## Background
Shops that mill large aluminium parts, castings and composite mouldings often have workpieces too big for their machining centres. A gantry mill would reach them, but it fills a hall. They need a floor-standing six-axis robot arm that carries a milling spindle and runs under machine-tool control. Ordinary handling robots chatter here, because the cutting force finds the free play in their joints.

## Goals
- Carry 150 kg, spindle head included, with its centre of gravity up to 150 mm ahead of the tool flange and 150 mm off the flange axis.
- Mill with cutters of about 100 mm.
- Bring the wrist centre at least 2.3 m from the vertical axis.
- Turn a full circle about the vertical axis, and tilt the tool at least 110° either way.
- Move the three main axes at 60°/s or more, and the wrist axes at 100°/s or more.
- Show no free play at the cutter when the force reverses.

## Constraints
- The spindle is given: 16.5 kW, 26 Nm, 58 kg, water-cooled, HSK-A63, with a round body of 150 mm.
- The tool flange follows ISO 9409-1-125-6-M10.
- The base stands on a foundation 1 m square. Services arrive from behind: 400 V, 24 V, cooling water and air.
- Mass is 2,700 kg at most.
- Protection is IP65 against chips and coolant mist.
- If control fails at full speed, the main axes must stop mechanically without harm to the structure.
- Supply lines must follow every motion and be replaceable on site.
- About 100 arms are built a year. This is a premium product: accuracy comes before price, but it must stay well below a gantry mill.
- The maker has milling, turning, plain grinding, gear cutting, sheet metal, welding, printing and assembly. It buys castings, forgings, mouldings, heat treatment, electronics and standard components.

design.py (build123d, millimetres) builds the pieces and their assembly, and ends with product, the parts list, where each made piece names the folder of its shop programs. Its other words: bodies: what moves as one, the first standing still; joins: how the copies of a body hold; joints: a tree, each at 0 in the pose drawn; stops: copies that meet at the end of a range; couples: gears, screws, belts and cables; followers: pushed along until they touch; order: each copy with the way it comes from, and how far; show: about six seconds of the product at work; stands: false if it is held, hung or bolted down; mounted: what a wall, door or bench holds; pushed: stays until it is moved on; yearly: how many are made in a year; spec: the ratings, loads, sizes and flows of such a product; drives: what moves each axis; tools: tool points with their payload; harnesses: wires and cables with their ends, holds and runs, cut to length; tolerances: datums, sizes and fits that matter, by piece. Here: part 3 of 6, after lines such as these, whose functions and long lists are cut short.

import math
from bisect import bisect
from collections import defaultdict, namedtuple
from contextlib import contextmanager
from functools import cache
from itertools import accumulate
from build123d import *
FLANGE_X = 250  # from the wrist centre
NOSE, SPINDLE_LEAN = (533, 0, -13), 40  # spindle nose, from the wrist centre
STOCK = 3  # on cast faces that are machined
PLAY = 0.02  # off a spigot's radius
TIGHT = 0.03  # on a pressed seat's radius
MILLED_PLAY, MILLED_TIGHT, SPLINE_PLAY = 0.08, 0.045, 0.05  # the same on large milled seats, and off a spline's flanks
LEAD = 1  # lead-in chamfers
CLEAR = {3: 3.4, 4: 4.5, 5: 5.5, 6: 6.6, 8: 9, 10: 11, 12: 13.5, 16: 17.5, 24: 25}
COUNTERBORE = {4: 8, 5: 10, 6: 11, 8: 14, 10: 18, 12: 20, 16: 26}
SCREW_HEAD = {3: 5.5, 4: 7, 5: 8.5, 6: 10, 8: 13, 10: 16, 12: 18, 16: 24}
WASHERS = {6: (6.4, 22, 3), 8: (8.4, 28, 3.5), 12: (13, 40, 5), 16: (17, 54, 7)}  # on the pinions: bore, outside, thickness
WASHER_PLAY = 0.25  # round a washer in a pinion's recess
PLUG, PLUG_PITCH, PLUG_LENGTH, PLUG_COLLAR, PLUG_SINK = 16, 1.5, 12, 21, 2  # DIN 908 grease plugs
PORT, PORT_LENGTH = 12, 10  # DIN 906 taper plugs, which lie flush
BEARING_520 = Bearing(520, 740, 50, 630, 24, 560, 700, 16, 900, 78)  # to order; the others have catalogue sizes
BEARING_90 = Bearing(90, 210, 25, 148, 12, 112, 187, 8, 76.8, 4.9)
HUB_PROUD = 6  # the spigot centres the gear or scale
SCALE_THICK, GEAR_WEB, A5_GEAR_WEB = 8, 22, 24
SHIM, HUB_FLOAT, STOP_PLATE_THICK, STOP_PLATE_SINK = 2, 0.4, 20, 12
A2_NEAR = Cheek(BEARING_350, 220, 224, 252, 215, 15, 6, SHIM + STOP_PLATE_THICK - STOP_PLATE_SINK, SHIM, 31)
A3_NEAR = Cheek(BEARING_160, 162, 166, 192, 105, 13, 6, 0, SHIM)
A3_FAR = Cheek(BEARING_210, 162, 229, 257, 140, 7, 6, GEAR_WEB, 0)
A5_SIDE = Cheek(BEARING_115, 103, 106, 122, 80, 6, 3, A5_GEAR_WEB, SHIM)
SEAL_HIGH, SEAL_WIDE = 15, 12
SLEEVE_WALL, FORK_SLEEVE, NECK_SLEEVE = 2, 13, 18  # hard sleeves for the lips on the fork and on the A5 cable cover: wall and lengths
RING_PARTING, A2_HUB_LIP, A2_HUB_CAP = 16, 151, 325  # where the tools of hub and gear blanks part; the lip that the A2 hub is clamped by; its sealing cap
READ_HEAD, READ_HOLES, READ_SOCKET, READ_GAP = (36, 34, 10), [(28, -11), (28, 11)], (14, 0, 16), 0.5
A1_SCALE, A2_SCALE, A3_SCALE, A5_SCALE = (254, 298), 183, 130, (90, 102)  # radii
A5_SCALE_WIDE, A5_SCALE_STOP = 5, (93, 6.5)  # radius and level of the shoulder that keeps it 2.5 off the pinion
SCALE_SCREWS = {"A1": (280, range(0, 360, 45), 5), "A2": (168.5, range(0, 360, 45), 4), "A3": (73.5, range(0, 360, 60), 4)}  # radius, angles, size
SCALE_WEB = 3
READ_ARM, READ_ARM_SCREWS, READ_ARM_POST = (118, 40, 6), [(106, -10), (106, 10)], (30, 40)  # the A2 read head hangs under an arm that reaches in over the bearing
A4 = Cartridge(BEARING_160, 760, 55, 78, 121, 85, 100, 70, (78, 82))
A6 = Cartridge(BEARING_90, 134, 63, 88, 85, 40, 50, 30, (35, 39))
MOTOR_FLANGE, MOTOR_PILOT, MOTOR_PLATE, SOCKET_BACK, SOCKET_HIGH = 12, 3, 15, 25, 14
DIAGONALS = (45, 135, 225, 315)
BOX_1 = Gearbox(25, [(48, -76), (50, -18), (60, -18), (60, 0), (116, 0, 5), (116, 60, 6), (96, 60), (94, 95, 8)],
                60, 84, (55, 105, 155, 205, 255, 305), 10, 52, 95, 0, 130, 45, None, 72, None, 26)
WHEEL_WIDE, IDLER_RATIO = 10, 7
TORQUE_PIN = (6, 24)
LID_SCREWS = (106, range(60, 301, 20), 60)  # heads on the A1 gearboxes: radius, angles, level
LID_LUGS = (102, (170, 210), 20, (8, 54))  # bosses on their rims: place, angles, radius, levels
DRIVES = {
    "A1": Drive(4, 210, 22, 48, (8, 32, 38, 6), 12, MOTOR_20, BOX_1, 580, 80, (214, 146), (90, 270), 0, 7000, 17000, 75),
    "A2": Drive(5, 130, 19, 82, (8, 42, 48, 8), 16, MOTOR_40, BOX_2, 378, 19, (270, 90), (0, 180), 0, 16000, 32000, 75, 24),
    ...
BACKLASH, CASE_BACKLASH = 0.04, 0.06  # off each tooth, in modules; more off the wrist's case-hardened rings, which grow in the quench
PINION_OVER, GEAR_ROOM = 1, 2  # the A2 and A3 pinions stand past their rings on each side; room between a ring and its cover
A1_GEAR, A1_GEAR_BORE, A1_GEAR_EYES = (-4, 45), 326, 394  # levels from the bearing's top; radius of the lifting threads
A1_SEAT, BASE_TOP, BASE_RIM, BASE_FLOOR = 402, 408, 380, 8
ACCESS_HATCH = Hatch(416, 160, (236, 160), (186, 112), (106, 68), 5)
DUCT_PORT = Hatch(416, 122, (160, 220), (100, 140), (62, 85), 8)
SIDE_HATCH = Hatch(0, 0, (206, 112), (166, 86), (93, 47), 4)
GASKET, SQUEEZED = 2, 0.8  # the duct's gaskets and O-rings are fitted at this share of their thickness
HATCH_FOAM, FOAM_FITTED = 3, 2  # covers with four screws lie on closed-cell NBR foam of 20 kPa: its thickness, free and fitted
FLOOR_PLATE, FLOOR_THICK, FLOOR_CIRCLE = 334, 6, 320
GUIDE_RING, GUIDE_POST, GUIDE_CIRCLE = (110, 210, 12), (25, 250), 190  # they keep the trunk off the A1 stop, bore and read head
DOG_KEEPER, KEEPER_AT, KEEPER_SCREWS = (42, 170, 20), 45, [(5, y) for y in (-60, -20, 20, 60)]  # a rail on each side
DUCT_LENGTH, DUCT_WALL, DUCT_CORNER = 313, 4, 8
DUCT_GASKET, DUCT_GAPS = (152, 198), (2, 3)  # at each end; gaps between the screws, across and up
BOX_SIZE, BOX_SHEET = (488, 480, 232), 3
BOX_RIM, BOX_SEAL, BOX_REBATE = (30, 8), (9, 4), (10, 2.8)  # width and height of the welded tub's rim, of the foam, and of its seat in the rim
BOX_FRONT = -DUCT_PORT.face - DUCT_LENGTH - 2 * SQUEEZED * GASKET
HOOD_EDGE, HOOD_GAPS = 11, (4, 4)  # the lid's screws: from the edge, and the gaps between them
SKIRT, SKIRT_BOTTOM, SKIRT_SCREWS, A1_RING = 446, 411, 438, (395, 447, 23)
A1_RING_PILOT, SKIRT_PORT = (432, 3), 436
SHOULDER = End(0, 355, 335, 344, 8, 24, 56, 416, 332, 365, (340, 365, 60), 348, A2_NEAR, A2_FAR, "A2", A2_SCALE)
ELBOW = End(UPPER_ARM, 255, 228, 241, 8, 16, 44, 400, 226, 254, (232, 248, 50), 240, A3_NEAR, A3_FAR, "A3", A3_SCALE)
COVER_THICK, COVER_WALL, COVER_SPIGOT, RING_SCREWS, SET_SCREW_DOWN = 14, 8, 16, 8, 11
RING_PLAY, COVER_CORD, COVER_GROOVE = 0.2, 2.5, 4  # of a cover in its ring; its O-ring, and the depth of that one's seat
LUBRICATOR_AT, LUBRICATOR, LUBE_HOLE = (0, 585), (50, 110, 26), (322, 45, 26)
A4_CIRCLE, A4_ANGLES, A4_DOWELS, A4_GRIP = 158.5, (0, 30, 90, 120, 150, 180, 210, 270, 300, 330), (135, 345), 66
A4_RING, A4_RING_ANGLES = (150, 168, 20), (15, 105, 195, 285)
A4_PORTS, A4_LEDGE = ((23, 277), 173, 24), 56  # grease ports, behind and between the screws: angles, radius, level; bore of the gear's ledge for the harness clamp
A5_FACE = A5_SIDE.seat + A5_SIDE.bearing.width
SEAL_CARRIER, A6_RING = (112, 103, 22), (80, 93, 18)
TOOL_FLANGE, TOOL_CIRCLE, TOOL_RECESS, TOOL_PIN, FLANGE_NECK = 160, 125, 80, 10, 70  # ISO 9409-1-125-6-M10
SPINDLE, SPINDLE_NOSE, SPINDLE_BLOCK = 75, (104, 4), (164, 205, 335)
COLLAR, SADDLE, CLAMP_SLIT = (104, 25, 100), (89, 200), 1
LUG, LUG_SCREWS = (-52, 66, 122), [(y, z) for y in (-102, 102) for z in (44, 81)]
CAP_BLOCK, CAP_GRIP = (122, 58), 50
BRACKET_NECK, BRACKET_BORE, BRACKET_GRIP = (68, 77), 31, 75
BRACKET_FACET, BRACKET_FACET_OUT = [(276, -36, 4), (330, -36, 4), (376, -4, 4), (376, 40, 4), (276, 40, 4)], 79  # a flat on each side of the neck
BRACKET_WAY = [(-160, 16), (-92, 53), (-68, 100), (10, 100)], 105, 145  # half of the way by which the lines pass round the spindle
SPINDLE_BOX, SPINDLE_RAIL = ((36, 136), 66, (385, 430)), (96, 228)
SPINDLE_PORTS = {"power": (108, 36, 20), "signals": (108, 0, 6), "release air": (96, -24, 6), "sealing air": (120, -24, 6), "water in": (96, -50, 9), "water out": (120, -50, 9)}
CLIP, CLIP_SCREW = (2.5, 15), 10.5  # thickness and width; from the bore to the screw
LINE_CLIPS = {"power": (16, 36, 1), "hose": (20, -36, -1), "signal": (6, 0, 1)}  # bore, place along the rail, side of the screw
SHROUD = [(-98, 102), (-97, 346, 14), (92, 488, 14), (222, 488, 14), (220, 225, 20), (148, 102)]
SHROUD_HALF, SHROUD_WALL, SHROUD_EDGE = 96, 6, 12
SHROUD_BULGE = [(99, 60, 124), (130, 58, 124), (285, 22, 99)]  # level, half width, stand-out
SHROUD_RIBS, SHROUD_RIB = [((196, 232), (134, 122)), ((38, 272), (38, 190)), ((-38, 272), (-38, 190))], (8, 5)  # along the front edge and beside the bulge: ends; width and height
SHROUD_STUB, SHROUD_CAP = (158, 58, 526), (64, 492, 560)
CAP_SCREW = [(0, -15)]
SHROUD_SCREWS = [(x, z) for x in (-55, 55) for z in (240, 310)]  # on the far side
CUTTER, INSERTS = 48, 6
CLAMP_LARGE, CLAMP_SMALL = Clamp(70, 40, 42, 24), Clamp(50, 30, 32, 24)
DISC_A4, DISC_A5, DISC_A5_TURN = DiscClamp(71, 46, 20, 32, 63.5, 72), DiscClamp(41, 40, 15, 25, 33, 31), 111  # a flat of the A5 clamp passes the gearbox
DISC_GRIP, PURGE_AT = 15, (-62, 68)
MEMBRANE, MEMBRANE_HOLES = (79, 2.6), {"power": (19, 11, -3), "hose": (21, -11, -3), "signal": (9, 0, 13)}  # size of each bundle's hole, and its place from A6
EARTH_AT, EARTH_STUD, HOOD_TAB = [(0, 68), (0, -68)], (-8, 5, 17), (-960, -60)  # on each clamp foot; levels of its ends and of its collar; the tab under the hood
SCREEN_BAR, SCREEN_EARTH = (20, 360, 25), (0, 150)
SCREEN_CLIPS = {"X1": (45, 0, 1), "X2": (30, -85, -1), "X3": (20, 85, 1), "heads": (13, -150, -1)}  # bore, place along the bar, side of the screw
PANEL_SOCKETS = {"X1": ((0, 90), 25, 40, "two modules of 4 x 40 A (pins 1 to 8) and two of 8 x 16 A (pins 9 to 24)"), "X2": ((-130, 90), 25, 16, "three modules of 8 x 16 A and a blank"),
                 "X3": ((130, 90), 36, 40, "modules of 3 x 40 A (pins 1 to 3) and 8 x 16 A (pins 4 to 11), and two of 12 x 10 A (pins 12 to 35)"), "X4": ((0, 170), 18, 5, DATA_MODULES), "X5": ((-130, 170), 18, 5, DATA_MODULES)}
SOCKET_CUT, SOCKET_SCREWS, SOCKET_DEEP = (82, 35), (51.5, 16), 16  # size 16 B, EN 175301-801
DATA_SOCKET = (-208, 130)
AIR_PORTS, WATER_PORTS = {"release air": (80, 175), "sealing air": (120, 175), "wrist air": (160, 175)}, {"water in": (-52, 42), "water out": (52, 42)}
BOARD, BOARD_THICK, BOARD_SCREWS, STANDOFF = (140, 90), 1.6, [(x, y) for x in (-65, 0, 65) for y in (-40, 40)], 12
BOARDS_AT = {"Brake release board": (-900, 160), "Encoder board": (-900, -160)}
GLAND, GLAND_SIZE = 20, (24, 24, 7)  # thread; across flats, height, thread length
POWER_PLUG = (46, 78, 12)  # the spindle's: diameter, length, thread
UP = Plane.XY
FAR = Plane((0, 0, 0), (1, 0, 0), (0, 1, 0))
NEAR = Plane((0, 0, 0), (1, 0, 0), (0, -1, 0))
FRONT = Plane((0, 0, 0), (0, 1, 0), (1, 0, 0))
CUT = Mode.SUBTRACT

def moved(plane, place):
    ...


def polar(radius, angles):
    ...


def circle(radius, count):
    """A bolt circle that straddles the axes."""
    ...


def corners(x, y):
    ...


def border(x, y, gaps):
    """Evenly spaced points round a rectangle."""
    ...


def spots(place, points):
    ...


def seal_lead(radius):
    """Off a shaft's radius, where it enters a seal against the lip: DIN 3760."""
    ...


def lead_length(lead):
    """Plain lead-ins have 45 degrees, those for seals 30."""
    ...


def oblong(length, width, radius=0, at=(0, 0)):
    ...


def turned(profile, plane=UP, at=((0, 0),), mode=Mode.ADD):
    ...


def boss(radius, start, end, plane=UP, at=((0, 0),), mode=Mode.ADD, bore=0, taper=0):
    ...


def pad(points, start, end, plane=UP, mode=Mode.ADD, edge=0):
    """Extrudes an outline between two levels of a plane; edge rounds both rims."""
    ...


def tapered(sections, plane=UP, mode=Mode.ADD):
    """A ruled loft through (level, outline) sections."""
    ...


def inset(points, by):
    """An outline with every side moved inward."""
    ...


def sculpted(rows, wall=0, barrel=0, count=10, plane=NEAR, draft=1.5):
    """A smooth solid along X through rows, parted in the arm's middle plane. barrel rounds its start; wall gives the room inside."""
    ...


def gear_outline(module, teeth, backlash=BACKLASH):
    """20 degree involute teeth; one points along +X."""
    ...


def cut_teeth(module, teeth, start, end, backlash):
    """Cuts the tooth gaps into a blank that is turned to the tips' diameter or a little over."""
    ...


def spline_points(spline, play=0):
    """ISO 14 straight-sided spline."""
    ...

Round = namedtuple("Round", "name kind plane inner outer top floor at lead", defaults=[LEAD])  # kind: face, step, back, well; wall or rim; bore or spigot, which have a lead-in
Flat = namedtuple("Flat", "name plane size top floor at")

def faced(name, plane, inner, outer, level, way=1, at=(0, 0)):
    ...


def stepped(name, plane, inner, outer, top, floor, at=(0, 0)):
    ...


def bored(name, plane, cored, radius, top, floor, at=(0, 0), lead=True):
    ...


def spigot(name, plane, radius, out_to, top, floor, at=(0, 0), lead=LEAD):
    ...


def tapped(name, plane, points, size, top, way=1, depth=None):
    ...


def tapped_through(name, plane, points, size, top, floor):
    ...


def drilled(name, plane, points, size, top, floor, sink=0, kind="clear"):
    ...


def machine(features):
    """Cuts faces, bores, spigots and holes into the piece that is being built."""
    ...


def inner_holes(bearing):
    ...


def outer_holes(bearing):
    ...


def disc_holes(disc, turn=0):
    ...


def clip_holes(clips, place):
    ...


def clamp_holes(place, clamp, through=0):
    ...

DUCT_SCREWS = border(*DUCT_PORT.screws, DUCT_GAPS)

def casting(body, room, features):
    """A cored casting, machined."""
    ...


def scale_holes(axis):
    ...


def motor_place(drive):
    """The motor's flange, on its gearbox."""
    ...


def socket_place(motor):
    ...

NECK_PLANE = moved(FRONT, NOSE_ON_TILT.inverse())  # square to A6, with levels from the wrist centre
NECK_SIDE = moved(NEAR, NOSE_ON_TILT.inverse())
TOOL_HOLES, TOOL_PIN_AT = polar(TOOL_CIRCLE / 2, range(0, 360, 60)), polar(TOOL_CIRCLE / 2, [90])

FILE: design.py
@cache
def bracket_body():
    (radius, z0, z1), (high, half), x = COLLAR, BRACKET_NECK, FLANGE_X
    rim, pilot = TOOL_FLANGE / 2 + STOCK, TOOL_RECESS / 2 + STOCK
    with BuildPart() as part:
        turned([(0, z0 - STOCK), (radius, z0 - STOCK), (radius, z1 - 3), (SADDLE[0], z1), (SADDLE[0], SADDLE[1] - 4), (0, SADDLE[1] + 20)])
        pad(oblong(-2 * LUG[0], 2 * LUG[2], 8), z0 - STOCK, z1 - 1)
        add(sculpted([(level, -high, high, -half, half, 2.7) for level in (x + 12, x + 230)], count=3, plane=NECK_SIDE))
        foot = inset(BRACKET_FACET, -5)
        tapered([(-BRACKET_FACET_OUT, BRACKET_FACET), (16 - BRACKET_FACET_OUT, foot), (BRACKET_FACET_OUT - 16, foot), (BRACKET_FACET_OUT, BRACKET_FACET)], NECK_SIDE)
        turned([(0, x - 8), (pilot, x - 8), (pilot, x - STOCK), (rim, x - STOCK), (rim, x + A6_RING[2]), (0, x + A6_RING[2])], NECK_PLANE)
        pad([(-400, z0 - STOCK), (STOCK - CLAMP_SLIT, z0 - STOCK), (STOCK - CLAMP_SLIT, 400), (-400, 400)], -200, 200, NEAR, Mode.INTERSECT)
    return part.part


@cache
def bracket_room():
    with BuildPart() as part:
        turned([(0, -10), (SPINDLE - STOCK, -10), (SPINDLE - STOCK, COLLAR[2] - 4), (SPINDLE + 3, COLLAR[2] - 4), (SPINDLE + 3, 240), (0, 240)])
        boss(BRACKET_BORE, FLANGE_X - 40, NOSE[0] - 20, NECK_PLANE)
        side, low, high = BRACKET_WAY
        pad([*side, *((x, -y) for x, y in side[::-1])], low, high)
    return part.part


def bracket_features():
    x, (_, z0, z1) = FLANGE_X, COLLAR
    return [Flat("split face", FRONT, (2 * LUG[2] + 10, SADDLE[1]), STOCK - CLAMP_SLIT, -CLAMP_SLIT, (0, SADDLE[1] / 2 + 14)),
            tapped("clamp screws", FRONT, LUG_SCREWS, 12, -CLAMP_SLIT),
            faced("nose face", UP, 60, 150, z0, -1), bored("spindle seat", UP, SPINDLE - STOCK, SPINDLE, z0, z1 - 3),
            faced("pilot end", NECK_PLANE, 0, 50, x - 5, -1),
            spigot("flange pilot and face", NECK_PLANE, TOOL_RECESS / 2 - PLAY, TOOL_FLANGE / 2 + 6, x - 5, x),
            spigot("ring seat", NECK_PLANE, TOOL_FLANGE / 2 + MILLED_TIGHT, TOOL_FLANGE / 2 + 5, x, x + A6_RING[2] + 1),
            drilled("pin hole", NECK_PLANE, TOOL_PIN_AT, TOOL_PIN, x, x + 12, kind="ream"),
            drilled("flange screws", NECK_PLANE, TOOL_HOLES, 10, x, x + BRACKET_GRIP + 1),
            *(Round("screw well", "well", NECK_PLANE, 0, COUNTERBORE[10] / 2, NOSE[0] - 10, x + BRACKET_GRIP, at) for at in TOOL_HOLES)]


def make_spindle_bracket():
    return casting(bracket_body(), bracket_room(), bracket_features())


def clamp_cap_outline():
    side = [(CLAMP_SLIT - STOCK, LUG[2]), (LUG[1], LUG[2], 8), (LUG[1], 88, 12), (CAP_BLOCK[0] - 20, CAP_BLOCK[1] + 14, 8), (CAP_BLOCK[0], CAP_BLOCK[1] - 10, 8)]
    return [*side, *((p[0], -p[1], *p[2:]) for p in side[::-1])]


def clamp_cap_body():
    low, high = COLLAR[1] - STOCK, COLLAR[2]
    with BuildPart() as part:
        tapered([(low, inset(clamp_cap_outline(), 1.5)), (high, clamp_cap_outline())])
        boss(SPINDLE - STOCK, low, high, mode=CUT, taper=2)
    return part.part


def clamp_cap_features():
    _, low, high = COLLAR
    return [Flat("split face", FRONT, (2 * LUG[2] + 20, high), CLAMP_SLIT - STOCK, CLAMP_SLIT, (0, (low + high) / 2)),
            faced("nose face", UP, 60, 150, low, -1), bored("spindle seat", UP, SPINDLE - 5, SPINDLE, low, high + 0.5),
            drilled("clamp screws", FRONT, LUG_SCREWS, 12, LUG[1] + 14, CLAMP_SLIT, LUG[1] + 14 - CAP_GRIP)]


def make_spindle_clamp_cap():
    return casting(clamp_cap_body(), None, clamp_cap_features())


def shroud_shell(wall, mouth):
    """Faceted, with draft from the middle plane; it runs past its mouth and is cut off there."""
    (x0, z0), (x1, _) = SHROUD[0], SHROUD[-1]
    side = [(x0, z0 - 40, 16), *SHROUD[1:-1], (x1 - 24, z0 - 40, 16)]
    half = SHROUD_HALF - wall
    with BuildPart(mode=Mode.PRIVATE) as part:
        rims = [(half - SHROUD_EDGE + wall / 2, 2), (half - 4 + wall / 4, 5), (half, SHROUD_EDGE + 2 - wall / 2)]
        levels = [*((-y, by) for y, by in rims[::-1]), (0, 0), *rims]
        tapered([(y, [(*p[:2], 12 - wall) for p in inset(side, wall + by)]) for y, by in levels], NEAR)
        split(bisect_by=UP.offset(mouth))
    return part.part


def bulges(half, out, foot, corner):
    side = [(-half - 8, -foot), (-half + 10, -out, corner), (half - 10, -out, corner), (half + 8, -foot)]
    return [*side, *((-p[0], -p[1], *p[2:]) for p in side)]


@cache
def shroud_body():
    x, radius, top = SHROUD_STUB
    with BuildPart() as part:
        add(shroud_shell(0, SHROUD[0][1] - STOCK))
        tapered([(z, bulges(half, out, 90, 14)) for z, half, out in SHROUD_BULGE])
        for (x0, z0), (x1, z1) in SHROUD_RIBS:
            length, along = math.hypot(x1 - x0, z1 - z0), Plane((x0, 0, z0), (x1 - x0, 0, z1 - z0), NEAR.z_dir)
            crest = oblong(length, SHROUD_RIB[0], 3, (length / 2, 0))
            for side in (-1, 1):
                tapered([(side * (SHROUD_HALF - 1), inset(crest, -4)), (side * (SHROUD_HALF + SHROUD_RIB[1]), crest)], along)
        boss(radius + STOCK, top - 50, top + STOCK, at=[(x, 0)])
    return part.part


@cache
def shroud_room():
    x, radius, top = SHROUD_STUB
    with BuildPart() as part:
        add(shroud_shell(SHROUD_WALL, SHROUD[0][1] - 20))
        tapered([(z - short, bulges(half - 4, out - SHROUD_WALL - 0.5, 80, 8)) for (z, half, out), short in zip(SHROUD_BULGE, (20, 1, 4))])
        boss(radius - 6, top - 70, top + 30, at=[(x, 0)])
        pad(oblong(2 * BRACKET_NECK[1] + 6, 260, 30, (0, 90)), -130, -70, FRONT)  # notch for the bracket's neck
        boss(10, -SHROUD_HALF, -SPINDLE_BLOCK[0] / 2, NEAR, SHROUD_SCREWS, CUT)
    return part.part


def shroud_features():
    x, radius, top = SHROUD_STUB
    return [faced("mouth", UP, 60, 185, SHROUD[0][1], -1), faced("stub end", UP, 30, 80, top, at=(x, 0)),
            spigot("cap seat", UP, radius + MILLED_TIGHT, radius + 4, top, SHROUD_CAP[1], (x, 0)),
            drilled("shroud screws", NEAR, SHROUD_SCREWS, 6, -SHROUD_HALF, -SPINDLE_BLOCK[0] / 2, kind="countersunk")]


def make_spindle_shroud():
    return casting(shroud_body(), shroud_room(), shroud_features())


# ================================================================ gears
def tip(drive, teeth=None):
    return drive.module * ((teeth or drive.teeth) / 2 + 1)


def a1_gear_blank():
    with BuildPart() as part:
        boss(tip(DRIVES["A1"]) + STOCK, *A1_GEAR, bore=A1_GEAR_BORE)
    return part.part


def a1_gear_features():
    out, b, (low, high) = tip(DRIVES["A1"]), BEARING_520, A1_GEAR
    return [tapped_through("lifting eyes", UP, circle(A1_GEAR_EYES, 6), 10, high, low - 1),
            bored("bearing pilot and seat", UP, A1_GEAR_BORE - 2, b.outside / 2, low, 0),
            spigot("tip circle", UP, out, out + 5, low, high + 1, lead=False),
            drilled("bearing screws", UP, outer_holes(b), b.screw, high, 0)]


def side_gear_radii(end):
    """Bore, hub, inside of the rim, and tips."""
    d = DRIVES[end.drive]
    return end.far.bearing.bore / 2, end.far.hub - 4, tip(d) - 5 * d.module, tip(d)


def side_gear_levels(end):
    """Both ends of the teeth, from the bearing's face. The rim reaches in over the bearing."""
    d = DRIVES[end.drive]
    top = d.face - d.drop - end.far.seat - end.far.bearing.width
    return top - d.width + PINION_OVER, top - PINION_OVER


def side_gear_blank(end):
    """A forging with a hub, a thin web and a rim. Levels from the bearing's face."""
    (bore, hub, rim, out), (low, top), web = side_gear_radii(end), side_gear_levels(end), GEAR_WEB + STOCK
    with BuildPart() as part:
        turned([(bore - 2, -STOCK, 3), (hub, -STOCK, 3), (hub + 3, 6, 6), (rim - 3.5, 6, 6), (rim, low - STOCK, 3), (out + 2, low - STOCK, 3), (out + 4.2, RING_PARTING),
                (out + 1.6, top + STOCK, 3), (rim, top + STOCK, 3), (rim - 5.5, GEAR_WEB - 3, 8), (hub + 3, GEAR_WEB - 3, 5), (hub, web, 3), (bore - 2, web, 3), (bore - 4, RING_PARTING)])
    return part.part


def side_gear_features(end):
    (bore, hub, rim, out), (low, top), b = side_gear_radii(end), side_gear_levels(end), end.far.bearing
    return [drilled("grease ways", UP, circle((hub + rim) / 2, 6), 8, GEAR_WEB - 3, 6),
            faced("rim, bearing side", UP, rim - 4, out + 6, low, -1), stepped("hub, bearing side", UP, bore - 6, hub + 5, -STOCK, 0),
            bored("bore", UP, bore - 4, bore, 0, 2), spigot("tip circle", UP, out, out + 5, low, RING_PARTING + 1, lead=False),
            faced("rim", UP, rim - 4, out + 6, top), stepped("hub", UP, bore - 5, hub + 5, GEAR_WEB + STOCK, GEAR_WEB),
            bored("bore", UP, bore - 4, bore, GEAR_WEB, 1), spigot("tip circle", UP, out, out + 5, top, RING_PARTING, lead=False),
            drilled("hub screws", UP, inner_holes(b), b.screw, GEAR_WEB, 0)]


def ring_gear(blank, features, drive, backlash=BACKLASH):
    with BuildPart() as part:
        add(blank)
        machine([f for f in features if f.name != "tip circle"])
        cut_teeth(drive.module, drive.teeth, -30, 90, backlash)
    return part.part


def make_a1_ring_gear():
    return ring_gear(a1_gear_blank(), a1_gear_features(), DRIVES["A1"])


def make_a2_ring_gear():
    return ring_gear(side_gear_blank(SHOULDER), side_gear_features(SHOULDER), DRIVES["A2"])


def make_a3_ring_gear():
    return ring_gear(side_gear_blank(ELBOW), side_gear_features(ELBOW), DRIVES["A3"])


# A turned piece: its outside and its bore as (radius, level) points from the low end to the high one, and its holes
Turning = namedtuple("Turning", "outside bore holes")


def turned_piece(turning):
    with BuildPart() as part:
        turned([*turning.outside, *turning.bore[::-1]])
        machine(turning.holes)
    return part.part


def turned_gear(turning, drive):
    full = turning._replace(outside=[(r + (r == tip(drive)), z) for r, z in turning.outside])
    return ring_gear(turned_piece(full), [], drive, CASE_BACKLASH)

def cartridge_gear_turning(c, drive):
    b, z0, z1, top, lead = c.bearing, drive.drop, drive.drop + drive.width, c.seat + HUB_PROUD, seal_lead(c.hub)
    scale, pilot, shoulder = c.scale[0] + TIGHT, b.bore / 2 - PLAY, b.inner_circle / 2 + b.screw + 1
    mouth, holes = [(c.bore, top - 2), (c.bore + 2, top)], [tapped("bearing screws", UP, inner_holes(b), b.screw, c.seat)]
    if c is A4:
        mouth = [(c.bore, top - 30), (A4_LEDGE, top - 16), (A4_LEDGE, top - LEAD), (A4_LEDGE + LEAD, top)]
        holes.append(tapped("clamp screws", UP, disc_holes(DISC_A4), 5, top, depth=12))
    return Turning([(scale - LEAD, -10), (scale, -10 + LEAD), (scale, 0), (c.hub - lead, 0), (c.hub, lead_length(lead)), (c.hub, z0), (tip(drive), z0), (tip(drive), z1), (shoulder, z1),
                    (shoulder, c.seat), (pilot, c.seat), (pilot, top - LEAD), (pilot - LEAD, top)], [(c.bore + 2, -10), (c.bore, -8), *mouth], holes)


def a5_gear_turning():
    d, b, seat = DRIVES["A5"], A5_SIDE.bearing, A5_SCALE[0] + TIGHT
    top, bore = d.face - d.drop - A5_FACE, b.bore / 2
    shoulder, level = A5_SCALE_STOP
    return Turning([(A5_SIDE.hub, 0), (A5_SIDE.hub, 1), (seat - LEAD, 1), (seat, 1 + LEAD), (seat, level), (shoulder, level), (shoulder, top - d.width), (tip(d), top - d.width), (tip(d), top)],
                   [(bore + LEAD, 0), (bore, LEAD), (bore, top - 2), (bore + 2, top)],
                   [drilled("hub screws", UP, inner_holes(b), b.screw, top, 0, top - A5_GEAR_WEB)])


def make_a4_ring_gear():
    return turned_gear(cartridge_gear_turning(A4, DRIVES["A4"]), DRIVES["A4"])


def make_a5_ring_gear():
    return turned_gear(a5_gear_turning(), DRIVES["A5"])


def make_a6_ring_gear():
    return turned_gear(cartridge_gear_turning(A6, DRIVES["A6"]), DRIVES["A6"])


def recess_profile(drive):
    """(radius, level) points from a pinion's free end to the seat of its washer."""
    radius = WASHERS[drive.end_screw][1] / 2 + WASHER_PLAY
    return [(radius + LEAD, 0), (radius, LEAD), (radius, drive.recess)]


def pinion(drive):
    with BuildPart() as part:
        extrude(gear_outline(drive.module, drive.pinion), drive.width, dir=(0, 0, 1))
        if drive.recess:
            turned([(0, 0), *recess_profile(drive), (0, drive.recess)], mode=CUT)
        pad(spline_points(drive.spline), 0, drive.width, mode=CUT)
    return part.part


def make_a1_pinion():
    return pinion(DRIVES["A1"])


def make_a2_pinion():
    return pinion(DRIVES["A2"])


def make_a3_pinion():
    return pinion(DRIVES["A3"])


def make_wrist_pinion():
    return pinion(DRIVES["A4"])


def make_a6_pinion():
    return pinion(DRIVES["A6"])


# ================================================================ hubs, flange and rings
def hub_turning(cheek):
    """It bridges the gap from the inner link to the bearing, and the seal runs on it. Levels from the link's face."""
    b, length = cheek.bearing, cheek.seat - cheek.face
    pilot, bore, top = b.bore / 2 - PLAY, b.bore / 2 - cheek.hub_wall, length + b.width + cheek.proud
    foot, lead = b.bore / 2 - (PLAY if cheek is A5_SIDE else MILLED_PLAY), seal_lead(cheek.hub)
    return Turning([(foot - LEAD, -cheek.pilot), (foot, LEAD - cheek.pilot), (foot, cheek.shim), (cheek.hub - lead, cheek.shim), (cheek.hub, cheek.shim + lead_length(lead)),
                    (cheek.hub, length), (pilot, length), (pilot, top - LEAD), (pilot - LEAD, top)],
                   [(bore + LEAD, -cheek.pilot), (bore, LEAD - cheek.pilot), (bore, top - LEAD), (bore + LEAD, top)],
                   [drilled("hub screws", UP, inner_holes(b), b.screw, cheek.shim, length), *[tapped("scale screws", UP, scale_holes("A3"), SCALE_SCREWS["A3"][2], top)] * (cheek is A3_NEAR)])


def a2_hub_blank():
    c, b = A2_NEAR, A2_NEAR.bearing
    bore, pilot, length = b.bore / 2 - c.hub_wall, b.bore / 2 + STOCK, c.seat - c.face + STOCK
    rim, top = c.hub + STOCK, length + b.width + c.proud
    with BuildPart() as part:
        turned([(bore, -c.pilot - STOCK), (pilot - 0.3, -c.pilot - STOCK), (pilot, c.shim - STOCK), (rim - 0.5, c.shim - STOCK), (rim, RING_PARTING), (rim - 0.6, length), (pilot + 0.5, length),
                (pilot - 1, top), (bore, top), (bore - 2, RING_PARTING + 5), (A2_HUB_LIP + 0.3, RING_PARTING + 5), (A2_HUB_LIP, RING_PARTING),
                (A2_HUB_LIP + 0.3, RING_PARTING - 5), (bore - 1, RING_PARTING - 5)])
    return part.part


def a2_hub_features():
    c, b = A2_NEAR, A2_NEAR.bearing
    pilot, length = b.bore / 2 - PLAY, c.seat - c.face
    top, bore = length + b.width + c.proud, b.bore / 2 - c.hub_wall
    return [faced("pilot end", UP, bore - 4, 181, -c.pilot, -1), spigot("drum pilot and face", UP, b.bore / 2 - MILLED_PLAY, c.hub + 5, -c.pilot, c.shim),
            spigot("seal land", UP, c.hub, c.hub + 5, c.shim, length + STOCK + 1, lead=seal_lead(c.hub)),
            faced("spigot end", UP, bore - 4, 181, top), spigot("bearing seat", UP, pilot, pilot + 5, top, length),
            bored("cap seat", UP, bore - 2, A2_HUB_CAP / 2, top, top - SEAL_WIDE - 2), tapped("scale screws", UP, scale_holes("A2"), SCALE_SCREWS["A2"][2], top),
            stepped("bearing shoulder", UP, pilot + 1, c.hub + 5, length + STOCK, length), *hub_turning(c).holes]


def make_a2_hub():
    return casting(a2_hub_blank(), None, a2_hub_features())


def make_a3_drive_hub():
    return turned_piece(hub_turning(A3_FAR))


def make_a3_support_hub():
    return turned_piece(hub_turning(A3_NEAR))


def make_a5_hub():
    return turned_piece(hub_turning(A5_SIDE))


def tool_flange_turning():
    """ISO 9409-1-125-6-M10. Levels from the bearing's face."""
    b, top, rim, recess = A6.bearing, FLANGE_X - A6.start - A6.front, TOOL_FLANGE / 2, TOOL_RECESS / 2
    pilot = b.bore / 2 - PLAY
    return Turning([(pilot - LEAD, -6), (pilot, LEAD - 6), (pilot, 0), (FLANGE_NECK - LEAD, 0), (FLANGE_NECK, LEAD), (FLANGE_NECK, 13), (rim, 13), (rim, top - LEAD), (rim - LEAD, top)],
                   [(A6.bore + 2, -6), (A6.bore, -4), (A6.bore, top - 8), (recess, top - 8), (recess, top - LEAD), (recess + LEAD, top)],
                   [drilled("bearing screws", UP, inner_holes(b), b.screw, top, 0, 11), tapped("tool screws", UP, TOOL_HOLES, 10, top, depth=19),
                    drilled("pin hole", UP, TOOL_PIN_AT, TOOL_PIN, top, top - 10, kind="ream")])


def make_tool_flange():
    return turned_piece(tool_flange_turning())


def seal_carrier_turning():
    (rear, front, length), b, seal = SEAL_CARRIER, A6.bearing, TOOL_FLANGE / 2
    return Turning([(rear, 0), (rear, 4), (front, length)], [(seal, 0), (seal, 11), (seal + 2, 12), (seal + 2, length)],
                   [drilled("bearing screws", UP, outer_holes(b), b.screw, length, 0, 9)])


def make_a6_seal_carrier():
    return turned_piece(seal_carrier_turning())


def plain_ring(inner, outer, width, holes=(), edge=0):
    if not edge:
        return Turning([(outer, 0), (outer, width)], [(inner, 0), (inner, width)], holes)
    return Turning([(outer - edge, 0), (outer, edge), (outer, width - edge), (outer - edge, width)],
                   [(inner + edge, 0), (inner, edge), (inner, width - edge), (inner + edge, width)], holes)


def ring_blank(inner, outer, width):
    """A cast ring, parted at half its width."""
    lean, (low, high) = width / 40, (-STOCK, width + STOCK)
    with BuildPart() as part:
        turned([(inner - STOCK, low), (outer + STOCK, low), (outer + STOCK + lean, width / 2), (outer + STOCK, high), (inner - STOCK, high), (inner - STOCK - lean, width / 2)])
    return part.part


def ring_features(inner, outer, width, bore="bore"):
    return [faced("face", UP, inner - 6, outer + 6, width), faced("seat", UP, inner - 6, outer + 6, 0, -1),
            bored(bore, UP, inner - 5, inner, width, -1), spigot("rim", UP, outer, outer + 5, width, -1)]


def a1_ring_features():
    (_, outer, width), (pilot, high) = A1_RING, A1_RING_PILOT
    return [*ring_features(*A1_RING, "seal bore"), spigot("skirt pilot", UP, pilot - MILLED_PLAY, outer + 3, width, width - high),
            drilled("ring screws", UP, circle(SKIRT_SCREWS, 12), 6, 0, width - high, kind="countersunk")]


def end_ring_features(end):
    inner, outer, width = end.ring
    return [*ring_features(*end.ring), bored("O-ring seat", UP, inner - 1, inner - RING_PLAY + SQUEEZED * COVER_CORD, width, width - COVER_GROOVE),
            drilled("ring screws", UP, circle(end.ring_circle, RING_SCREWS), 5, width, 0, kind="countersunk"),
            *(tapped_through("set screws", moved(FRONT, Rot(0, 0, a)), [(0, width - SET_SCREW_DOWN)], 6, outer, inner - 0.5) for a in DIAGONALS)]


def a4_ring_features():
    return [*ring_features(*A4_RING, "seal bore"), drilled("ring screws", UP, polar(A4_CIRCLE, A4_RING_ANGLES), 5, A4_RING[2], 0, kind="countersunk")]


def a6_ring_turning():
    return plain_ring(*A6_RING, edge=LEAD)


def make_a1_joint_ring():
    return casting(ring_blank(*A1_RING), None, a1_ring_features())


def make_a2_joint_ring():
    return casting(ring_blank(*SHOULDER.ring), None, end_ring_features(SHOULDER))


def make_a3_joint_ring():
    return casting(ring_blank(*ELBOW.ring), None, end_ring_features(ELBOW))


def make_a4_joint_ring():
    return casting(ring_blank(*A4_RING), None, a4_ring_features())


def make_a6_joint_ring():
    return turned_piece(a6_ring_turning())


def shroud_cap_turning():
    (radius, start, top), bore = SHROUD_CAP, SHROUD_STUB[1]
    length = top - start
    return Turning([(radius, 0), (radius, length - 3), (radius - 3, length), (0, length)], [(bore + LEAD, 0), (bore, LEAD), (bore, length - 6), (0, length - 6)],
                   [tapped_through("set screw", FAR, CAP_SCREW, 6, radius, bore - 0.5)])


def make_shroud_cap():
    return turned_piece(shroud_cap_turning())


# ================================================================ plates, duct and box
# A flat piece: length, width and corner radius, or a radius; thickness; a window likewise, or None; holes
Plate = namedtuple("Plate", "size thick window holes")


def flat_piece(plate):
    with BuildPart() as part:
        with BuildSketch():
            for size, mode in ((plate.size, Mode.ADD), (plate.window, CUT)):
                if size:
                    (Circle if len(size) == 1 else RectangleRounded)(*size, mode=mode)
        extrude(amount=plate.thick)
        machine(plate.holes)
    return part.part


def hatch_plate(hatch):
    return Plate((*hatch.size, 8), hatch.thick, None, [drilled("cover screws", UP, corners(*hatch.screws), 5, hatch.thick, 0, kind="countersunk")])


def hatch_gasket(hatch):
    return Plate((*hatch.size, 8), HATCH_FOAM, (*hatch.window, 12), [drilled("cover screws", UP, corners(*hatch.screws), 5, HATCH_FOAM, 0)])


BASE_CLAMP, BOX_CLAMP = Pos(-215, 0, BASE_FLOOR), Pos(BOX_FRONT - 140, 0, BOX_SHEET)
SCREEN_BAR_AT = Pos(BOX_FRONT - 295, 0, BOX_SHEET + SCREEN_BAR[2])
FLOOR = Plate((FLOOR_PLATE,), FLOOR_THICK, None, [drilled("floor screws", UP, circle(FLOOR_CIRCLE, 8), 6, 0, FLOOR_THICK, kind="countersunk"),
                                                  drilled("post screws", UP, circle(GUIDE_CIRCLE, 4), 8, 0, FLOOR_THICK, kind="countersunk")])
GUIDE = Plate((GUIDE_RING[1],), GUIDE_RING[2], (GUIDE_RING[0],), [drilled("post screws", UP, circle(GUIDE_CIRCLE, 4), 8, GUIDE_RING[2], 0)])
CLAMP_FOOT = Plate((40, 160, 4), 10, None, [tapped_through("clamp screws and earth studs", UP, [*clamp_holes(BOX_CLAMP, CLAMP_LARGE).points, *EARTH_AT], 6, 10, 0)])
KEEPER = Plate((*DOG_KEEPER[:2], 8), DOG_KEEPER[2], None, [drilled("keeper screws", UP, KEEPER_SCREWS, 12, DOG_KEEPER[2], 0)])
READ_ARM_MIDDLE = READ_ARM_SCREWS[0][0] + (READ_ARM_POST[0] - READ_ARM[0]) / 2
READ_ARM_PLATE = Plate((*READ_ARM[:2], 4), READ_ARM[2], None, [drilled(name, UP, spots(Pos(-READ_ARM_MIDDLE, 0), points), size, READ_ARM[2], 0)
                                                               for name, points, size in (("read head screws", READ_HOLES, 4), ("arm screws", READ_ARM_SCREWS, 6))])
DUCT_FLANGE = Plate((*(s - 2 * DUCT_WALL - 0.4 for s in DUCT_PORT.size), DUCT_CORNER - DUCT_WALL + 1), DUCT_PORT.thick, (*DUCT_PORT.window, 20),
                    [tapped_through("duct screws", UP, DUCT_SCREWS, 8, DUCT_PORT.thick, 0)])


def make_floor_plate():
    return flat_piece(FLOOR)


def make_clamp_foot():
    return flat_piece(CLAMP_FOOT)


def make_cable_guide():
    return flat_piece(GUIDE)


def guide_post_holes():
    return [tapped("foot screw", UP, [(0, 0)], 8, 0, -1), tapped("head screw", UP, [(0, 0)], 8, GUIDE_POST[1])]


def make_guide_post():
    with BuildPart() as part:
        boss(GUIDE_POST[0] / 2, 0, GUIDE_POST[1])
        machine(guide_post_holes())
    return part.part


def make_duct_flange():
    return flat_piece(DUCT_FLANGE)


def duct_gasket():
    return Plate((*DUCT_GASKET, 5), GASKET, DUCT_FLANGE.window, [drilled("duct screws", UP, DUCT_SCREWS, 8, GASKET, 0)])


def make_duct_gasket():
    return flat_piece(duct_gasket())


def make_access_cover():
    return flat_piece(hatch_plate(ACCESS_HATCH))


def make_access_gasket():
    return flat_piece(hatch_gasket(ACCESS_HATCH))


def make_a1_stop_keeper():
    return flat_piece(KEEPER)


def make_read_head_arm():
    return flat_piece(READ_ARM_PLATE)


def shim_plate(cheek):
    b = cheek.bearing
    return Plate((cheek.hub - seal_lead(cheek.hub),), SHIM, (b.bore / 2 + HUB_FLOAT,), [drilled("hub screws", UP, inner_holes(b), b.screw, SHIM, 0)])


def make_a2_shim():
    return flat_piece(shim_plate(A2_NEAR))


def make_a3_shim():
    return flat_piece(shim_plate(A3_NEAR))


def make_a5_shim():
    return flat_piece(shim_plate(A5_SIDE))


def make_side_plate():
    return flat_piece(hatch_plate(SIDE_HATCH))


def make_side_gasket():
    return flat_piece(hatch_gasket(SIDE_HATCH))


def make_duct():
    with BuildPart() as part:
        with BuildSketch():
            RectangleRounded(*DUCT_PORT.size, DUCT_CORNER)
            RectangleRounded(*(s - 2 * DUCT_WALL for s in DUCT_PORT.size), DUCT_CORNER - DUCT_WALL, mode=CUT)
        extrude(amount=DUCT_LENGTH)
    return part.part


BOX_AT = Pos(BOX_FRONT - BOX_SIZE[0] / 2, 0, 0)
TRAY_HALF, TRAY_HIGH = BOX_SIZE[1] / 2, BOX_SIZE[2] - BOX_SHEET - BOX_RIM[1]
HOOD_SCREWS = border(BOX_SIZE[0] / 2 - HOOD_EDGE, TRAY_HALF - HOOD_EDGE, HOOD_GAPS)
HOOD = Plate((*BOX_SIZE[:2], 2), BOX_SHEET, None, [drilled("hood screws", UP, HOOD_SCREWS, 5, BOX_SHEET, 0)])
RIM = Plate(HOOD.size, BOX_RIM[1], (*(size - 2 * BOX_RIM[0] for size in BOX_SIZE[:2]), 2), [tapped_through("hood screws", UP, HOOD_SCREWS, 5, BOX_RIM[1], 0)])


def tray_openings():
    """For each wall: windows (length, width, radius, middle) and round holes (diameter, middle), in y and z."""
    middle = Pos(0, DUCT_PORT.height)
    return {1: ([(*DUCT_PORT.window, 20, (0, DUCT_PORT.height))], [(CLEAR[8], p) for p in spots(middle, DUCT_SCREWS)]),
            -1: ([(*SOCKET_CUT, 3, at) for at, *_ in PANEL_SOCKETS.values()],
                 [*((16.4, at) for at in (DATA_SOCKET, *AIR_PORTS.values())), *((GLAND + 0.4, at) for at in WATER_PORTS.values())])}


def tray_holes():
    rear, back = -BOX_SIZE[0] / 2, BOX_AT.inverse()
    return [tapped_through("stand-offs", UP, [p for at in BOARDS_AT.values() for p in spots(back * Pos(*at), BOARD_SCREWS)], 3, 0, BOX_SHEET),
            tapped_through("socket screws", FRONT, [p for at, *_ in PANEL_SOCKETS.values() for p in spots(Pos(*at), corners(*SOCKET_SCREWS))], 4, rear, rear + BOX_SHEET)]


def box_side_outline():
    """The inside of the tray's U."""
    x, t = BOX_SIZE[0] / 2 - BOX_SHEET, BOX_SHEET
    return [(-x, TRAY_HIGH), (-x, t, t), (x, t, t), (x, TRAY_HIGH)]


def make_box_tray():
    x, t = BOX_SIZE[0] / 2, BOX_SHEET
    with BuildPart() as part:
        pad([*box_side_outline(), (x, TRAY_HIGH), (x, 0, 2 * t), (-x, 0, 2 * t), (-x, TRAY_HIGH)], -TRAY_HALF, TRAY_HALF, NEAR)
        for side, (windows, holes) in tray_openings().items():
            for window in windows:
                pad(oblong(*window), side * (x - t), side * x, FRONT, CUT)
            for size, at in holes:
                boss(size / 2, side * (x - t), side * x, FRONT, [at], CUT)
        machine(tray_holes())
    return part.part


def make_box_side():
    with BuildPart() as part:
        pad(box_side_outline(), 0, BOX_SHEET)
    return part.part


def rim_rebate():
    (wide, deep), top = BOX_REBATE, RIM.thick
    long, across = (size + 2 * wide for size in RIM.window[:2])
    return [Flat("seal rebate", moved(UP, Rot(0, 0, turn)), (a, 24), top, top - deep, (0, b / 2 - 12)) for turn, (a, b) in zip(range(0, 360, 90), [(long, across), (across, long)] * 2)]


def make_box_rim():
    return flat_piece(RIM._replace(holes=[*rim_rebate(), *RIM.holes]))


def make_box_hood():
    return flat_piece(HOOD)


def screen_bar_holes():
    return [tapped("clip screws", UP, clip_holes(SCREEN_CLIPS, Rot(0, 0, 90)), 5, 0), tapped("earth stud", UP, [SCREEN_EARTH], 6, 0)]


def make_screen_bar():
    with BuildPart() as part:
        pad(oblong(*SCREEN_BAR[:2]), -SCREEN_BAR[2], 0)
        machine(screen_bar_holes())
    return part.part


# ================================================================ harness clamps
def clamp_half(clamp):
    """The bundle runs along z, and the split lies at y = 0."""
    with BuildPart() as part:
        pad(oblong(2 * clamp.screws + 18, clamp.half, at=(0, clamp.half / 2)), 0, clamp.wide)
        machine(clamp_features(clamp))
    return part.part


def clamp_features(clamp):
    return [bored("bundle seat", UP, 0, clamp.bore / 2, clamp.wide, -0.5, lead=False),
            drilled("clamp screws", FAR, [(x, -clamp.wide / 2) for x in (-clamp.screws, clamp.screws)], 6, clamp.half, 0)]


def disc_clamp_features(disc):
    return [bored("bundle seat", UP, 0, disc.bore / 2, disc.thick, -0.5, lead=False), drilled("seat screw", UP, disc_holes(disc)[:1], 5, disc.thick, 0),
            Round("screw well", "well", FAR, 0, COUNTERBORE[5] / 2, disc.radius, DISC_GRIP, (disc.screws, -disc.thick / 2)),
            drilled("clamp screw", FAR, [(disc.screws, -disc.thick / 2)], 5, 0, DISC_GRIP + 1),
            tapped("clamp thread", FAR, [(-disc.screws, -disc.thick / 2)], 5, 0, -1, 18)]


def disc_clamp_half(disc):
    with BuildPart() as part:
        boss(disc.radius, 0, disc.thick)
        pad(oblong(2 * disc.half, 2 * disc.radius, at=(0, disc.radius)), 0, disc.thick, mode=Mode.INTERSECT)
        machine(disc_clamp_features(disc))
    return part.part


def make_large_clamp_half():
    return clamp_half(CLAMP_LARGE)


def make_small_clamp_half():
    return clamp_half(CLAMP_SMALL)


def make_a4_clamp_shell():
    return disc_clamp_half(DISC_A4)


def make_a5_clamp_shell():
    return disc_clamp_half(DISC_A5)


# ================================================================ bought units
def bearing_ring(b, outer):
    """The row of crossed rollers is drawn as one ridge on the inner ring, without the bearing's own seals"""
    p, h, c, e = b.pitch / 2, b.width / 5, b.width / 2, 1.5
    with BuildPart() as part:
        if outer:
            r = b.outside / 2
            turned([(p + 0.5, 0), (r - e, 0), (r, e), (r, b.width - e), (r - e, b.width), (p + 0.5, b.width), (p + 0.5, c + h), (p + 0.5 + h, c), (p + 0.5, c - h)])
            machine([drilled("holes", UP, outer_holes(b), b.screw, b.width, 0, 0 if b in (BEARING_520, BEARING_90) else b.screw + 1)])
        else:
            r, k = b.bore / 2, h + 0.95
            turned([(p - 0.5, 0), (r + e, 0), (r, e), (r, b.width - e), (r + e, b.width), (p - 0.5, b.width), (p - 0.5, c + k), (p - 0.5 + k, c), (p - 0.5, c - k)])
            machine([drilled("holes", UP, inner_holes(b), b.screw, b.width, 0)])
            if b is BEARING_520:
                machine([tapped("scale screws", UP, scale_holes("A1"), SCALE_SCREWS["A1"][2], 0, -1)])
    return part.part


def lip_seal(shaft, bore, width):
    middle = (shaft + bore) / 2
    with BuildPart() as part:
        turned([(shaft + 1, 0), (bore, 0), (bore, width), (middle + 2, width), (middle + 2, 2.5), (middle - 1, 2.5), (middle - 1, width - 1), (shaft + 1, width - 1), (shaft, width - 2), (shaft, width - 3.5)])
    return part.part


def wear_sleeve(shaft, length):
    """The end at z = 0 enters the seal."""
    bore, lead = shaft - SLEEVE_WALL, 0.8 if length == FORK_SLEEVE else 1.5
    with BuildPart() as part:
        turned([(bore, 0), (shaft - lead, 0), (shaft, lead_length(lead)), (shaft, length), (bore + 0.5, length), (bore, length - 0.5)])
    return part.part


def sealing_cap(size):
    with BuildPart() as part:
        turned([(0, 0), (size / 2 - 1, 0), (size / 2, 1), (size / 2, SEAL_WIDE), (size / 2 - 4, SEAL_WIDE), (size / 2 - 4, 3), (0, 3)])
    return part.part


def o_ring(bore, cord):
    with BuildPart() as part:
        Torus((bore + cord) / 2, cord / 2)
    return part.part


def clamp_liner(bore, seat, length):
    """A slit, flanged sealing insert with a hole for each line; the holes are drawn as one"""
    r, half = seat / 2, length / 2
    with BuildPart() as part:
        side = [(bore / 2, half), (bore / 2 + 2, half + 2), (r + 2, half + 2), (r + 2, half), (r, half)]
        turned([*side, *((x, -z) for x, z in side[::-1])])
    return part.part


def membrane_grommet():
    """A membrane in a stiff rim. Each line has a hole of its own; these are drawn as three"""
    radius, thick = MEMBRANE[0] / 2, MEMBRANE[1]
    with BuildPart() as part:
        turned([(0, 0.3), (A6.bore - 2, 0.3), (A6.bore - 2, 0), (radius, 0), (radius, thick), (A6.bore - 2, thick), (A6.bore - 2, thick - 0.3), (0, thick - 0.3)])
        for size, *spot in MEMBRANE_HOLES.values():
            boss(size / 2, 0, thick, at=[spot], mode=CUT)
    return part.part


def lubricator():
    size, high, outlet = LUBRICATOR
    with BuildPart() as part:
        turned([(0, -outlet), (5.5, -outlet), (5.5, -PLUG_LENGTH), (PLUG / 2, -PLUG_LENGTH), (PLUG / 2, 14), (size / 2, 30, 3), (size / 2, high, 4), (0, high)])
        pad(polar(12.7, range(0, 360, 60)), 0, 8)
    return part.part


def grease_nozzle():
    with BuildPart() as part:
        boss(PORT / 2, -PORT_LENGTH, 20)
        pad(polar(8.1, range(0, 360, 60)), 0, 6)
        boss(2, -PORT_LENGTH, 20, mode=CUT)
    return part.part


def power_plug():
    """Its coupling nut lies below z = 0; the four cores leave through the seal at its back."""
    size, long, nut = POWER_PLUG
    with BuildPart() as part:
        turned([(0, 0), (20, 0), (20, -nut), (size / 2, -nut), (size / 2, 16), (size / 2 - 2, 18), (size / 2 - 2, long - 18), (16, long - 14), (16, long, 3), (0, long)])
        boss(3, long - 14, long, at=polar(5, DIAGONALS), mode=CUT)
    return part.part


def purge_nozzle():
    with BuildPart() as part:
        turned([(0, -8), (2.5, -8), (2.5, 0), (5, 0), (5, 20), (0, 20)])
        pad(polar(6.3, range(0, 360, 60)), 0, 6)
    return part.part


def rubber_plug(bore=0):
    with BuildPart() as part:
        turned([(bore / 2, -7), (CLEAR[6] / 2, -7), (CLEAR[6] / 2, 0), (4.5, 0), (4.5, 1), (bore / 2, 1)])
    return part.part


def edge_protector():
    with BuildPart() as part:
        window = oblong(*DUCT_FLANGE.window)
        for points, mode in ((window, Mode.ADD), (inset(window, 2), CUT)):
            pad(points, -5, DUCT_PORT.thick + 5, mode=mode)
    return part.part


def box_seal():
    (wide, high), (long, across, corner) = BOX_SEAL, RIM.window
    return flat_piece(Plate((long + 2 * wide, across + 2 * wide, corner + wide), high, RIM.window, []))

def a2_scale():
    """Its recess centres it on the hub's ground spigot, 4 clear of the stop plate."""
    inner, pilot, end = A2_HUB_CAP / 2 - 2, A2_NEAR.bearing.bore / 2, A2_NEAR.proud
    top = end + SCALE_WEB
    with BuildPart() as part:
        turned([(inner, end), (pilot, end), (pilot, top - SCALE_THICK), (A2_SCALE, top - SCALE_THICK), (A2_SCALE, top), (inner, top, 1.5)])
        machine([drilled("holes", UP, scale_holes("A2"), SCALE_SCREWS["A2"][2], top, end, kind="countersunk")])
    return part.part


def a3_scale():
    """It sits on the hub's spigot, clear of the hub screws' heads."""
    b, top = A3_NEAR.bearing, HUB_PROUD + SCALE_WEB
    inner = b.bore / 2 - A3_NEAR.hub_wall
    with BuildPart() as part:
        turned([(inner, HUB_PROUD), (b.bore / 2, HUB_PROUD), (b.bore / 2, 2), (A3_SCALE, 2), (A3_SCALE, top), (inner, top, 1.5)])
        boss(COUNTERBORE[b.screw] / 2, 0, top, at=inner_holes(b), mode=CUT)
        machine([drilled("holes", UP, scale_holes("A3"), SCALE_SCREWS["A3"][2], top, HUB_PROUD, kind="countersunk")])
    return part.part


def a1_scale():
    (inner, outer), b = A1_SCALE, BEARING_520
    with BuildPart() as part:
        turned([(inner, -SCALE_THICK), (outer, -SCALE_THICK), (outer, 0), (b.bore / 2 - PLAY, 0), (b.bore / 2 - PLAY, 4), (inner, 4)])
        boss(COUNTERBORE[b.screw] / 2, -SCALE_THICK, 0, at=inner_holes(b), mode=CUT)
        machine([drilled("holes", UP, scale_holes("A1"), SCALE_SCREWS["A1"][2], 0, -SCALE_THICK)])
    return part.part


def ring_scale(radii, width):
    return turned_piece(plain_ring(*radii, width, edge=0.5))


def read_head(socket=False, hung=False):
    length, width, high = READ_HEAD
    with BuildPart() as part:
        pad([(0, -6), (4, -width / 2), (length, -width / 2, 3), (length, width / 2, 3), (4, width / 2), (0, 6)], 0, high)
        if socket:
            boss(4, high, READ_SOCKET[2], at=[READ_SOCKET[:2]])
        machine([(tapped_through if hung else drilled)("holes", UP, READ_HOLES, 4, high, 0)])
    return part.part


def motor_square(m):
    half, cut = m.side / 2, m.corner * math.sqrt(2) - m.side / 2
    return [p for k in range(4) for p in spots(Rot(0, 0, 90 * k), [(half, cut), (cut, half)])]


def motor_holes(m):
    return polar(m.circle / 2, DIAGONALS)


def rotor_profile(m, gap):
    shaft, core, end = m.shaft / 2 + 2 + gap / 10, m.side * 0.3 + gap, m.length * 0.72
    return [(shaft, -MOTOR_PILOT), (shaft, 22 - gap), (core, 22 - gap), (core, end + gap), (shaft, end + gap), (shaft, m.length - 20 + gap), (0, m.length - 20 + gap)]


def motor_stator(m):
    """Housing with winding, brake and encoder; its corners are fluted for the flange screws."""
    half, flute = m.side / 2, motor_holes(m)[0][0] - SCREW_HEAD[m.screw] / 2 - 1
    with BuildPart() as part:
        pad(motor_square(m), 0, MOTOR_FLANGE)
        for start, end, less in ((MOTOR_FLANGE, m.length / 4, 0), (m.length / 4, m.length - 50, 3), (m.length - 50, m.length, 2)):
            corner = [(half - less, flute - 4), (half - less - 4, flute), (flute, flute), (flute, half - less - 4), (flute - 4, half - less)]
            pad([p for k in range(4) for p in spots(Rot(0, 0, 90 * k), corner)], start, end)
        boss(m.pilot / 2 - PLAY, -MOTOR_PILOT, 0)
        boss(m.plug / 2, -SOCKET_HIGH - 3, 0, Plane(socket_place(m)))
        pad(oblong(m.plug + 6, m.plug + 6, 3), -SOCKET_HIGH - 3, 2 - SOCKET_HIGH, Plane(socket_place(m)))
        turned([(0, -MOTOR_PILOT), *rotor_profile(m, 0.5)], mode=CUT)
        machine([drilled("holes", UP, motor_holes(m), m.screw, MOTOR_FLANGE, 0)])
    return part.part


def flatted(size, start, end, plane=UP, mode=Mode.ADD):
    """A shaft end, or its socket, with a driving flat."""
    with BuildSketch(mode=Mode.PRIVATE) as sketch:
        Circle(size / 2)
        split(bisect_by=Plane.YZ.offset(size * 0.42), keep=Keep.BOTTOM)
    extrude(plane.offset(start) * sketch.sketch, end - start, mode=mode)


def motor_rotor(m):
    with BuildPart() as part:
        turned([(0, -MOTOR_PILOT), *rotor_profile(m, 0)])
        flatted(m.shaft - 2 * PLAY, -m.stub, -MOTOR_PILOT)
    return part.part


def wheel_level(drive):
    box = drive.box
    return (box.height if box.block else box.height - drive.motor.stub - (12 if box.offset else 23)) - WHEEL_WIDE / 2


def idler_spot(box):
    return polar(box.wheel + box.idler[0] + 1, box.idler[1:])[0]


def input_profile(drive, gap):
    """Coupling and first pinion, in levels from the motor's flange. A gearbox's stages are drawn as plain wheels"""
    box, m = drive.box, drive.motor
    x, y = idler_spot(box) if box.idler else (0, 0)
    r, pinion, start = m.shaft / 2 + 4 + gap, (box.offset - x - (box.idler or [box.wheel])[0] - 1 if box.offset else 8) + gap, -m.stub - 7 - gap
    end = (y - box.reach - WHEEL_WIDE if box.block else -m.stub - 7 - WHEEL_WIDE) - gap
    shaft = [(pinion, end + 3 * WHEEL_WIDE + 2 * gap), (r - 2, end + 3 * WHEEL_WIDE + 2 * gap), (r - 2, start)] if box.block else [(pinion, start)]
    return [(0, end), (pinion, end), *shaft, (r + 2, start), (r + 2, -m.stub + gap), (r, -m.stub + gap), (r, -5 + 40 * gap), (0, -5 + 40 * gap)]


def idler_profile(drive, gap):
    r, low, high = drive.box.idler[0] + 40 * gap, wheel_level(drive) - gap, wheel_level(drive) + WHEEL_WIDE + gap
    return [(0, low - 25), (12 + gap, low - 25), (12 + gap, low), (r, low), (r, high), (0, high)]


def output_profile(drive, gap):
    r, wheel, low, high = drive.spline[2] / 2 + 4 + gap, drive.box.wheel + gap, wheel_level(drive) - gap, wheel_level(drive) + WHEEL_WIDE + gap
    return [(r, -drive.drop), (r, low), (wheel, low), (wheel, high), (0, high)]


def steel_kg(profile):
    return abs(sum((z1 - z0) * (r0 * r0 + r0 * r1 + r1 * r1) for (r0, z0), (r1, z1) in zip(profile, profile[1:]))) * math.pi / 3 * 7.85e-6


def gearbox_housing(drive):
    box, m, flange = drive.box, drive.motor, Plane(motor_place(drive))
    with BuildPart() as part:
        turned([(0, box.profile[0][1]), *box.profile, (0, box.profile[-1][1])])
        if box.block:
            start, end, half = box.block
            pad([(box.offset - half - 20 * (box.offset > 100), start), (box.offset + half, start, 14), (box.offset + half, end, 6), (box.offset - half - 20 * (box.offset > 100), end)],
                box.height - half, box.height + half, edge=3)
            if box.offset > 100:
                pad([(40, -0.55 * box.offset), (box.offset + 20, start + 4, 20), (box.offset + 20, end - 4, 8), (40, end - 4)], 50, box.profile[-1][1] - 4, edge=4)
        boss(box.neck, (box.block[1] - box.reach - 2) if box.block else wheel_level(drive) - 5 - box.height, -MOTOR_PLATE, flange)
        pad(motor_square(m), -MOTOR_PLATE, 0, flange)
        if box is BOX_1:
            radius, angles, level = LID_SCREWS
            boss(5, level - 1, level + 6, at=polar(radius, angles))
            boss(LID_LUGS[2], *LID_LUGS[3], at=polar(*LID_LUGS[:2]))
            boss(6, m.side / 2 - 1, m.side / 2 + 6, moved(FAR, flange.location), [(0, MOTOR_PLATE / 2)])  # plug over the coupling's screw
        if box.pin is not None:
            pad(oblong(TORQUE_PIN[0] + 2, TORQUE_PIN[0] + 2 * PLAY, 2, (box.circle, 0)), 0, TORQUE_PIN[1] / 2 + 1, moved(UP, Rot(0, 0, box.pin)), CUT)
        boss(m.pilot / 2, -MOTOR_PILOT - 0.5, 0, flange, mode=CUT)
        turned(input_profile(drive, 0.05), flange, mode=CUT)
        if box.idler:
            turned(idler_profile(drive, 0.05), at=[idler_spot(box)], mode=CUT)
        turned([(0, -drive.drop), *output_profile(drive, 0.05)], mode=CUT)
        machine([drilled("holes", UP, polar(box.circle, box.angles), box.screw, 200, 0, 200 - box.grip), tapped_through("holes", flange, motor_holes(m), m.screw, 0, -MOTOR_PLATE)])
    return part.part


def gearbox_input(drive):
    with BuildPart() as part:
        turned(input_profile(drive, 0))
        flatted(drive.motor.shaft, -drive.motor.stub - 1, 0, mode=CUT)
    return part.part


def gearbox_idler(drive):
    with BuildPart() as part:
        turned(idler_profile(drive, 0))
    return part.part


def gearbox_output(drive):
    end = -drive.drop - drive.width + drive.recess + 1
    with BuildPart() as part:
        turned([(0, -drive.drop), *output_profile(drive, 0)])
        pad(spline_points(drive.spline, SPLINE_PLAY), end, -drive.drop)
        machine([tapped("end screw", UP, [(0, 0)], drive.end_screw, end, -1)])
    return part.part


RAIL_HOLES = clip_holes(LINE_CLIPS, Pos(0, SPINDLE_RAIL[1]))


def p_clip(bore):
    """The lines run along y."""
    (thick, wide), hole = CLIP, bore / 2 + CLIP_SCREW
    with BuildPart() as part:
        pad(oblong(hole + 8, wide, at=(hole / 2 + 4, 0)), 0, thick - 0.5)
        boss(bore / 2 + thick, -wide / 2, wide / 2, NEAR, [(0, bore / 2 + thick)], bore=bore / 2)
        machine([drilled("hole", UP, [(hole, 0)], 5, thick, 0)])
    return part.part


def spindle_shaft_profile(gap):
    return [(38 + gap, SPINDLE_NOSE[1]), (38 + gap, 110 - gap), (46 + gap, 110 - gap), (46 + gap, 290 + gap), (25 + gap, 290 + gap), (25 + gap, 325 + gap), (0, 325 + gap)]


def spindle_housing():
    """Water-jacketed stator, with the tool release cylinder and the connection block behind."""
    ((x0, x1), half, (low, high)), (rail, level) = SPINDLE_BOX, SPINDLE_RAIL
    (nose, face), (side, start, end) = SPINDLE_NOSE, SPINDLE_BLOCK
    with BuildPart() as part:
        turned([(0, face), (58, face), (62, face + 4), (nose, face + 4, 4), (nose, COLLAR[1]), (SPINDLE, COLLAR[1]), (SPINDLE, start), (40, start), (40, end + 36, 6), (0, end + 36)])
        pad(oblong(side, side, 14), start, end)
        turned([(0, face), *spindle_shaft_profile(0.05)], mode=CUT)
        pad([(x0, end), (side / 2, end), (side / 2, low), (x1, low), (x1, high, 6), (x0, high, 6)], -half, half, NEAR)
        for x, y, radius in SPINDLE_PORTS.values():
            boss(radius, low - SOCKET_HIGH, low, at=[(x, y)])
        pad(oblong(2 * half, 24, 4, (0, level)), side / 2, rail, FRONT)
        machine([tapped("holes", NEAR, SHROUD_SCREWS, 6, -side / 2, -1), tapped("holes", FRONT, RAIL_HOLES, 5, rail)])
    return part.part


HSK_TAPER = [(24, SPINDLE_NOSE[1] + 16), (22.4, SPINDLE_NOSE[1] + 48), (0, SPINDLE_NOSE[1] + 48)]  # HSK-A63, DIN 69893


def spindle_shaft():
    with BuildPart() as part:
        turned([(32.5, HSK_TAPER[0][1]), (32.5, SPINDLE_NOSE[1]), *spindle_shaft_profile(0), *HSK_TAPER[::-1]])
    return part.part


def insert_places():
    return [Rot(0, 0, 20 + k * 360 / INSERTS) * Pos(CUTTER - 9, 0, -36) for k in range(INSERTS)]
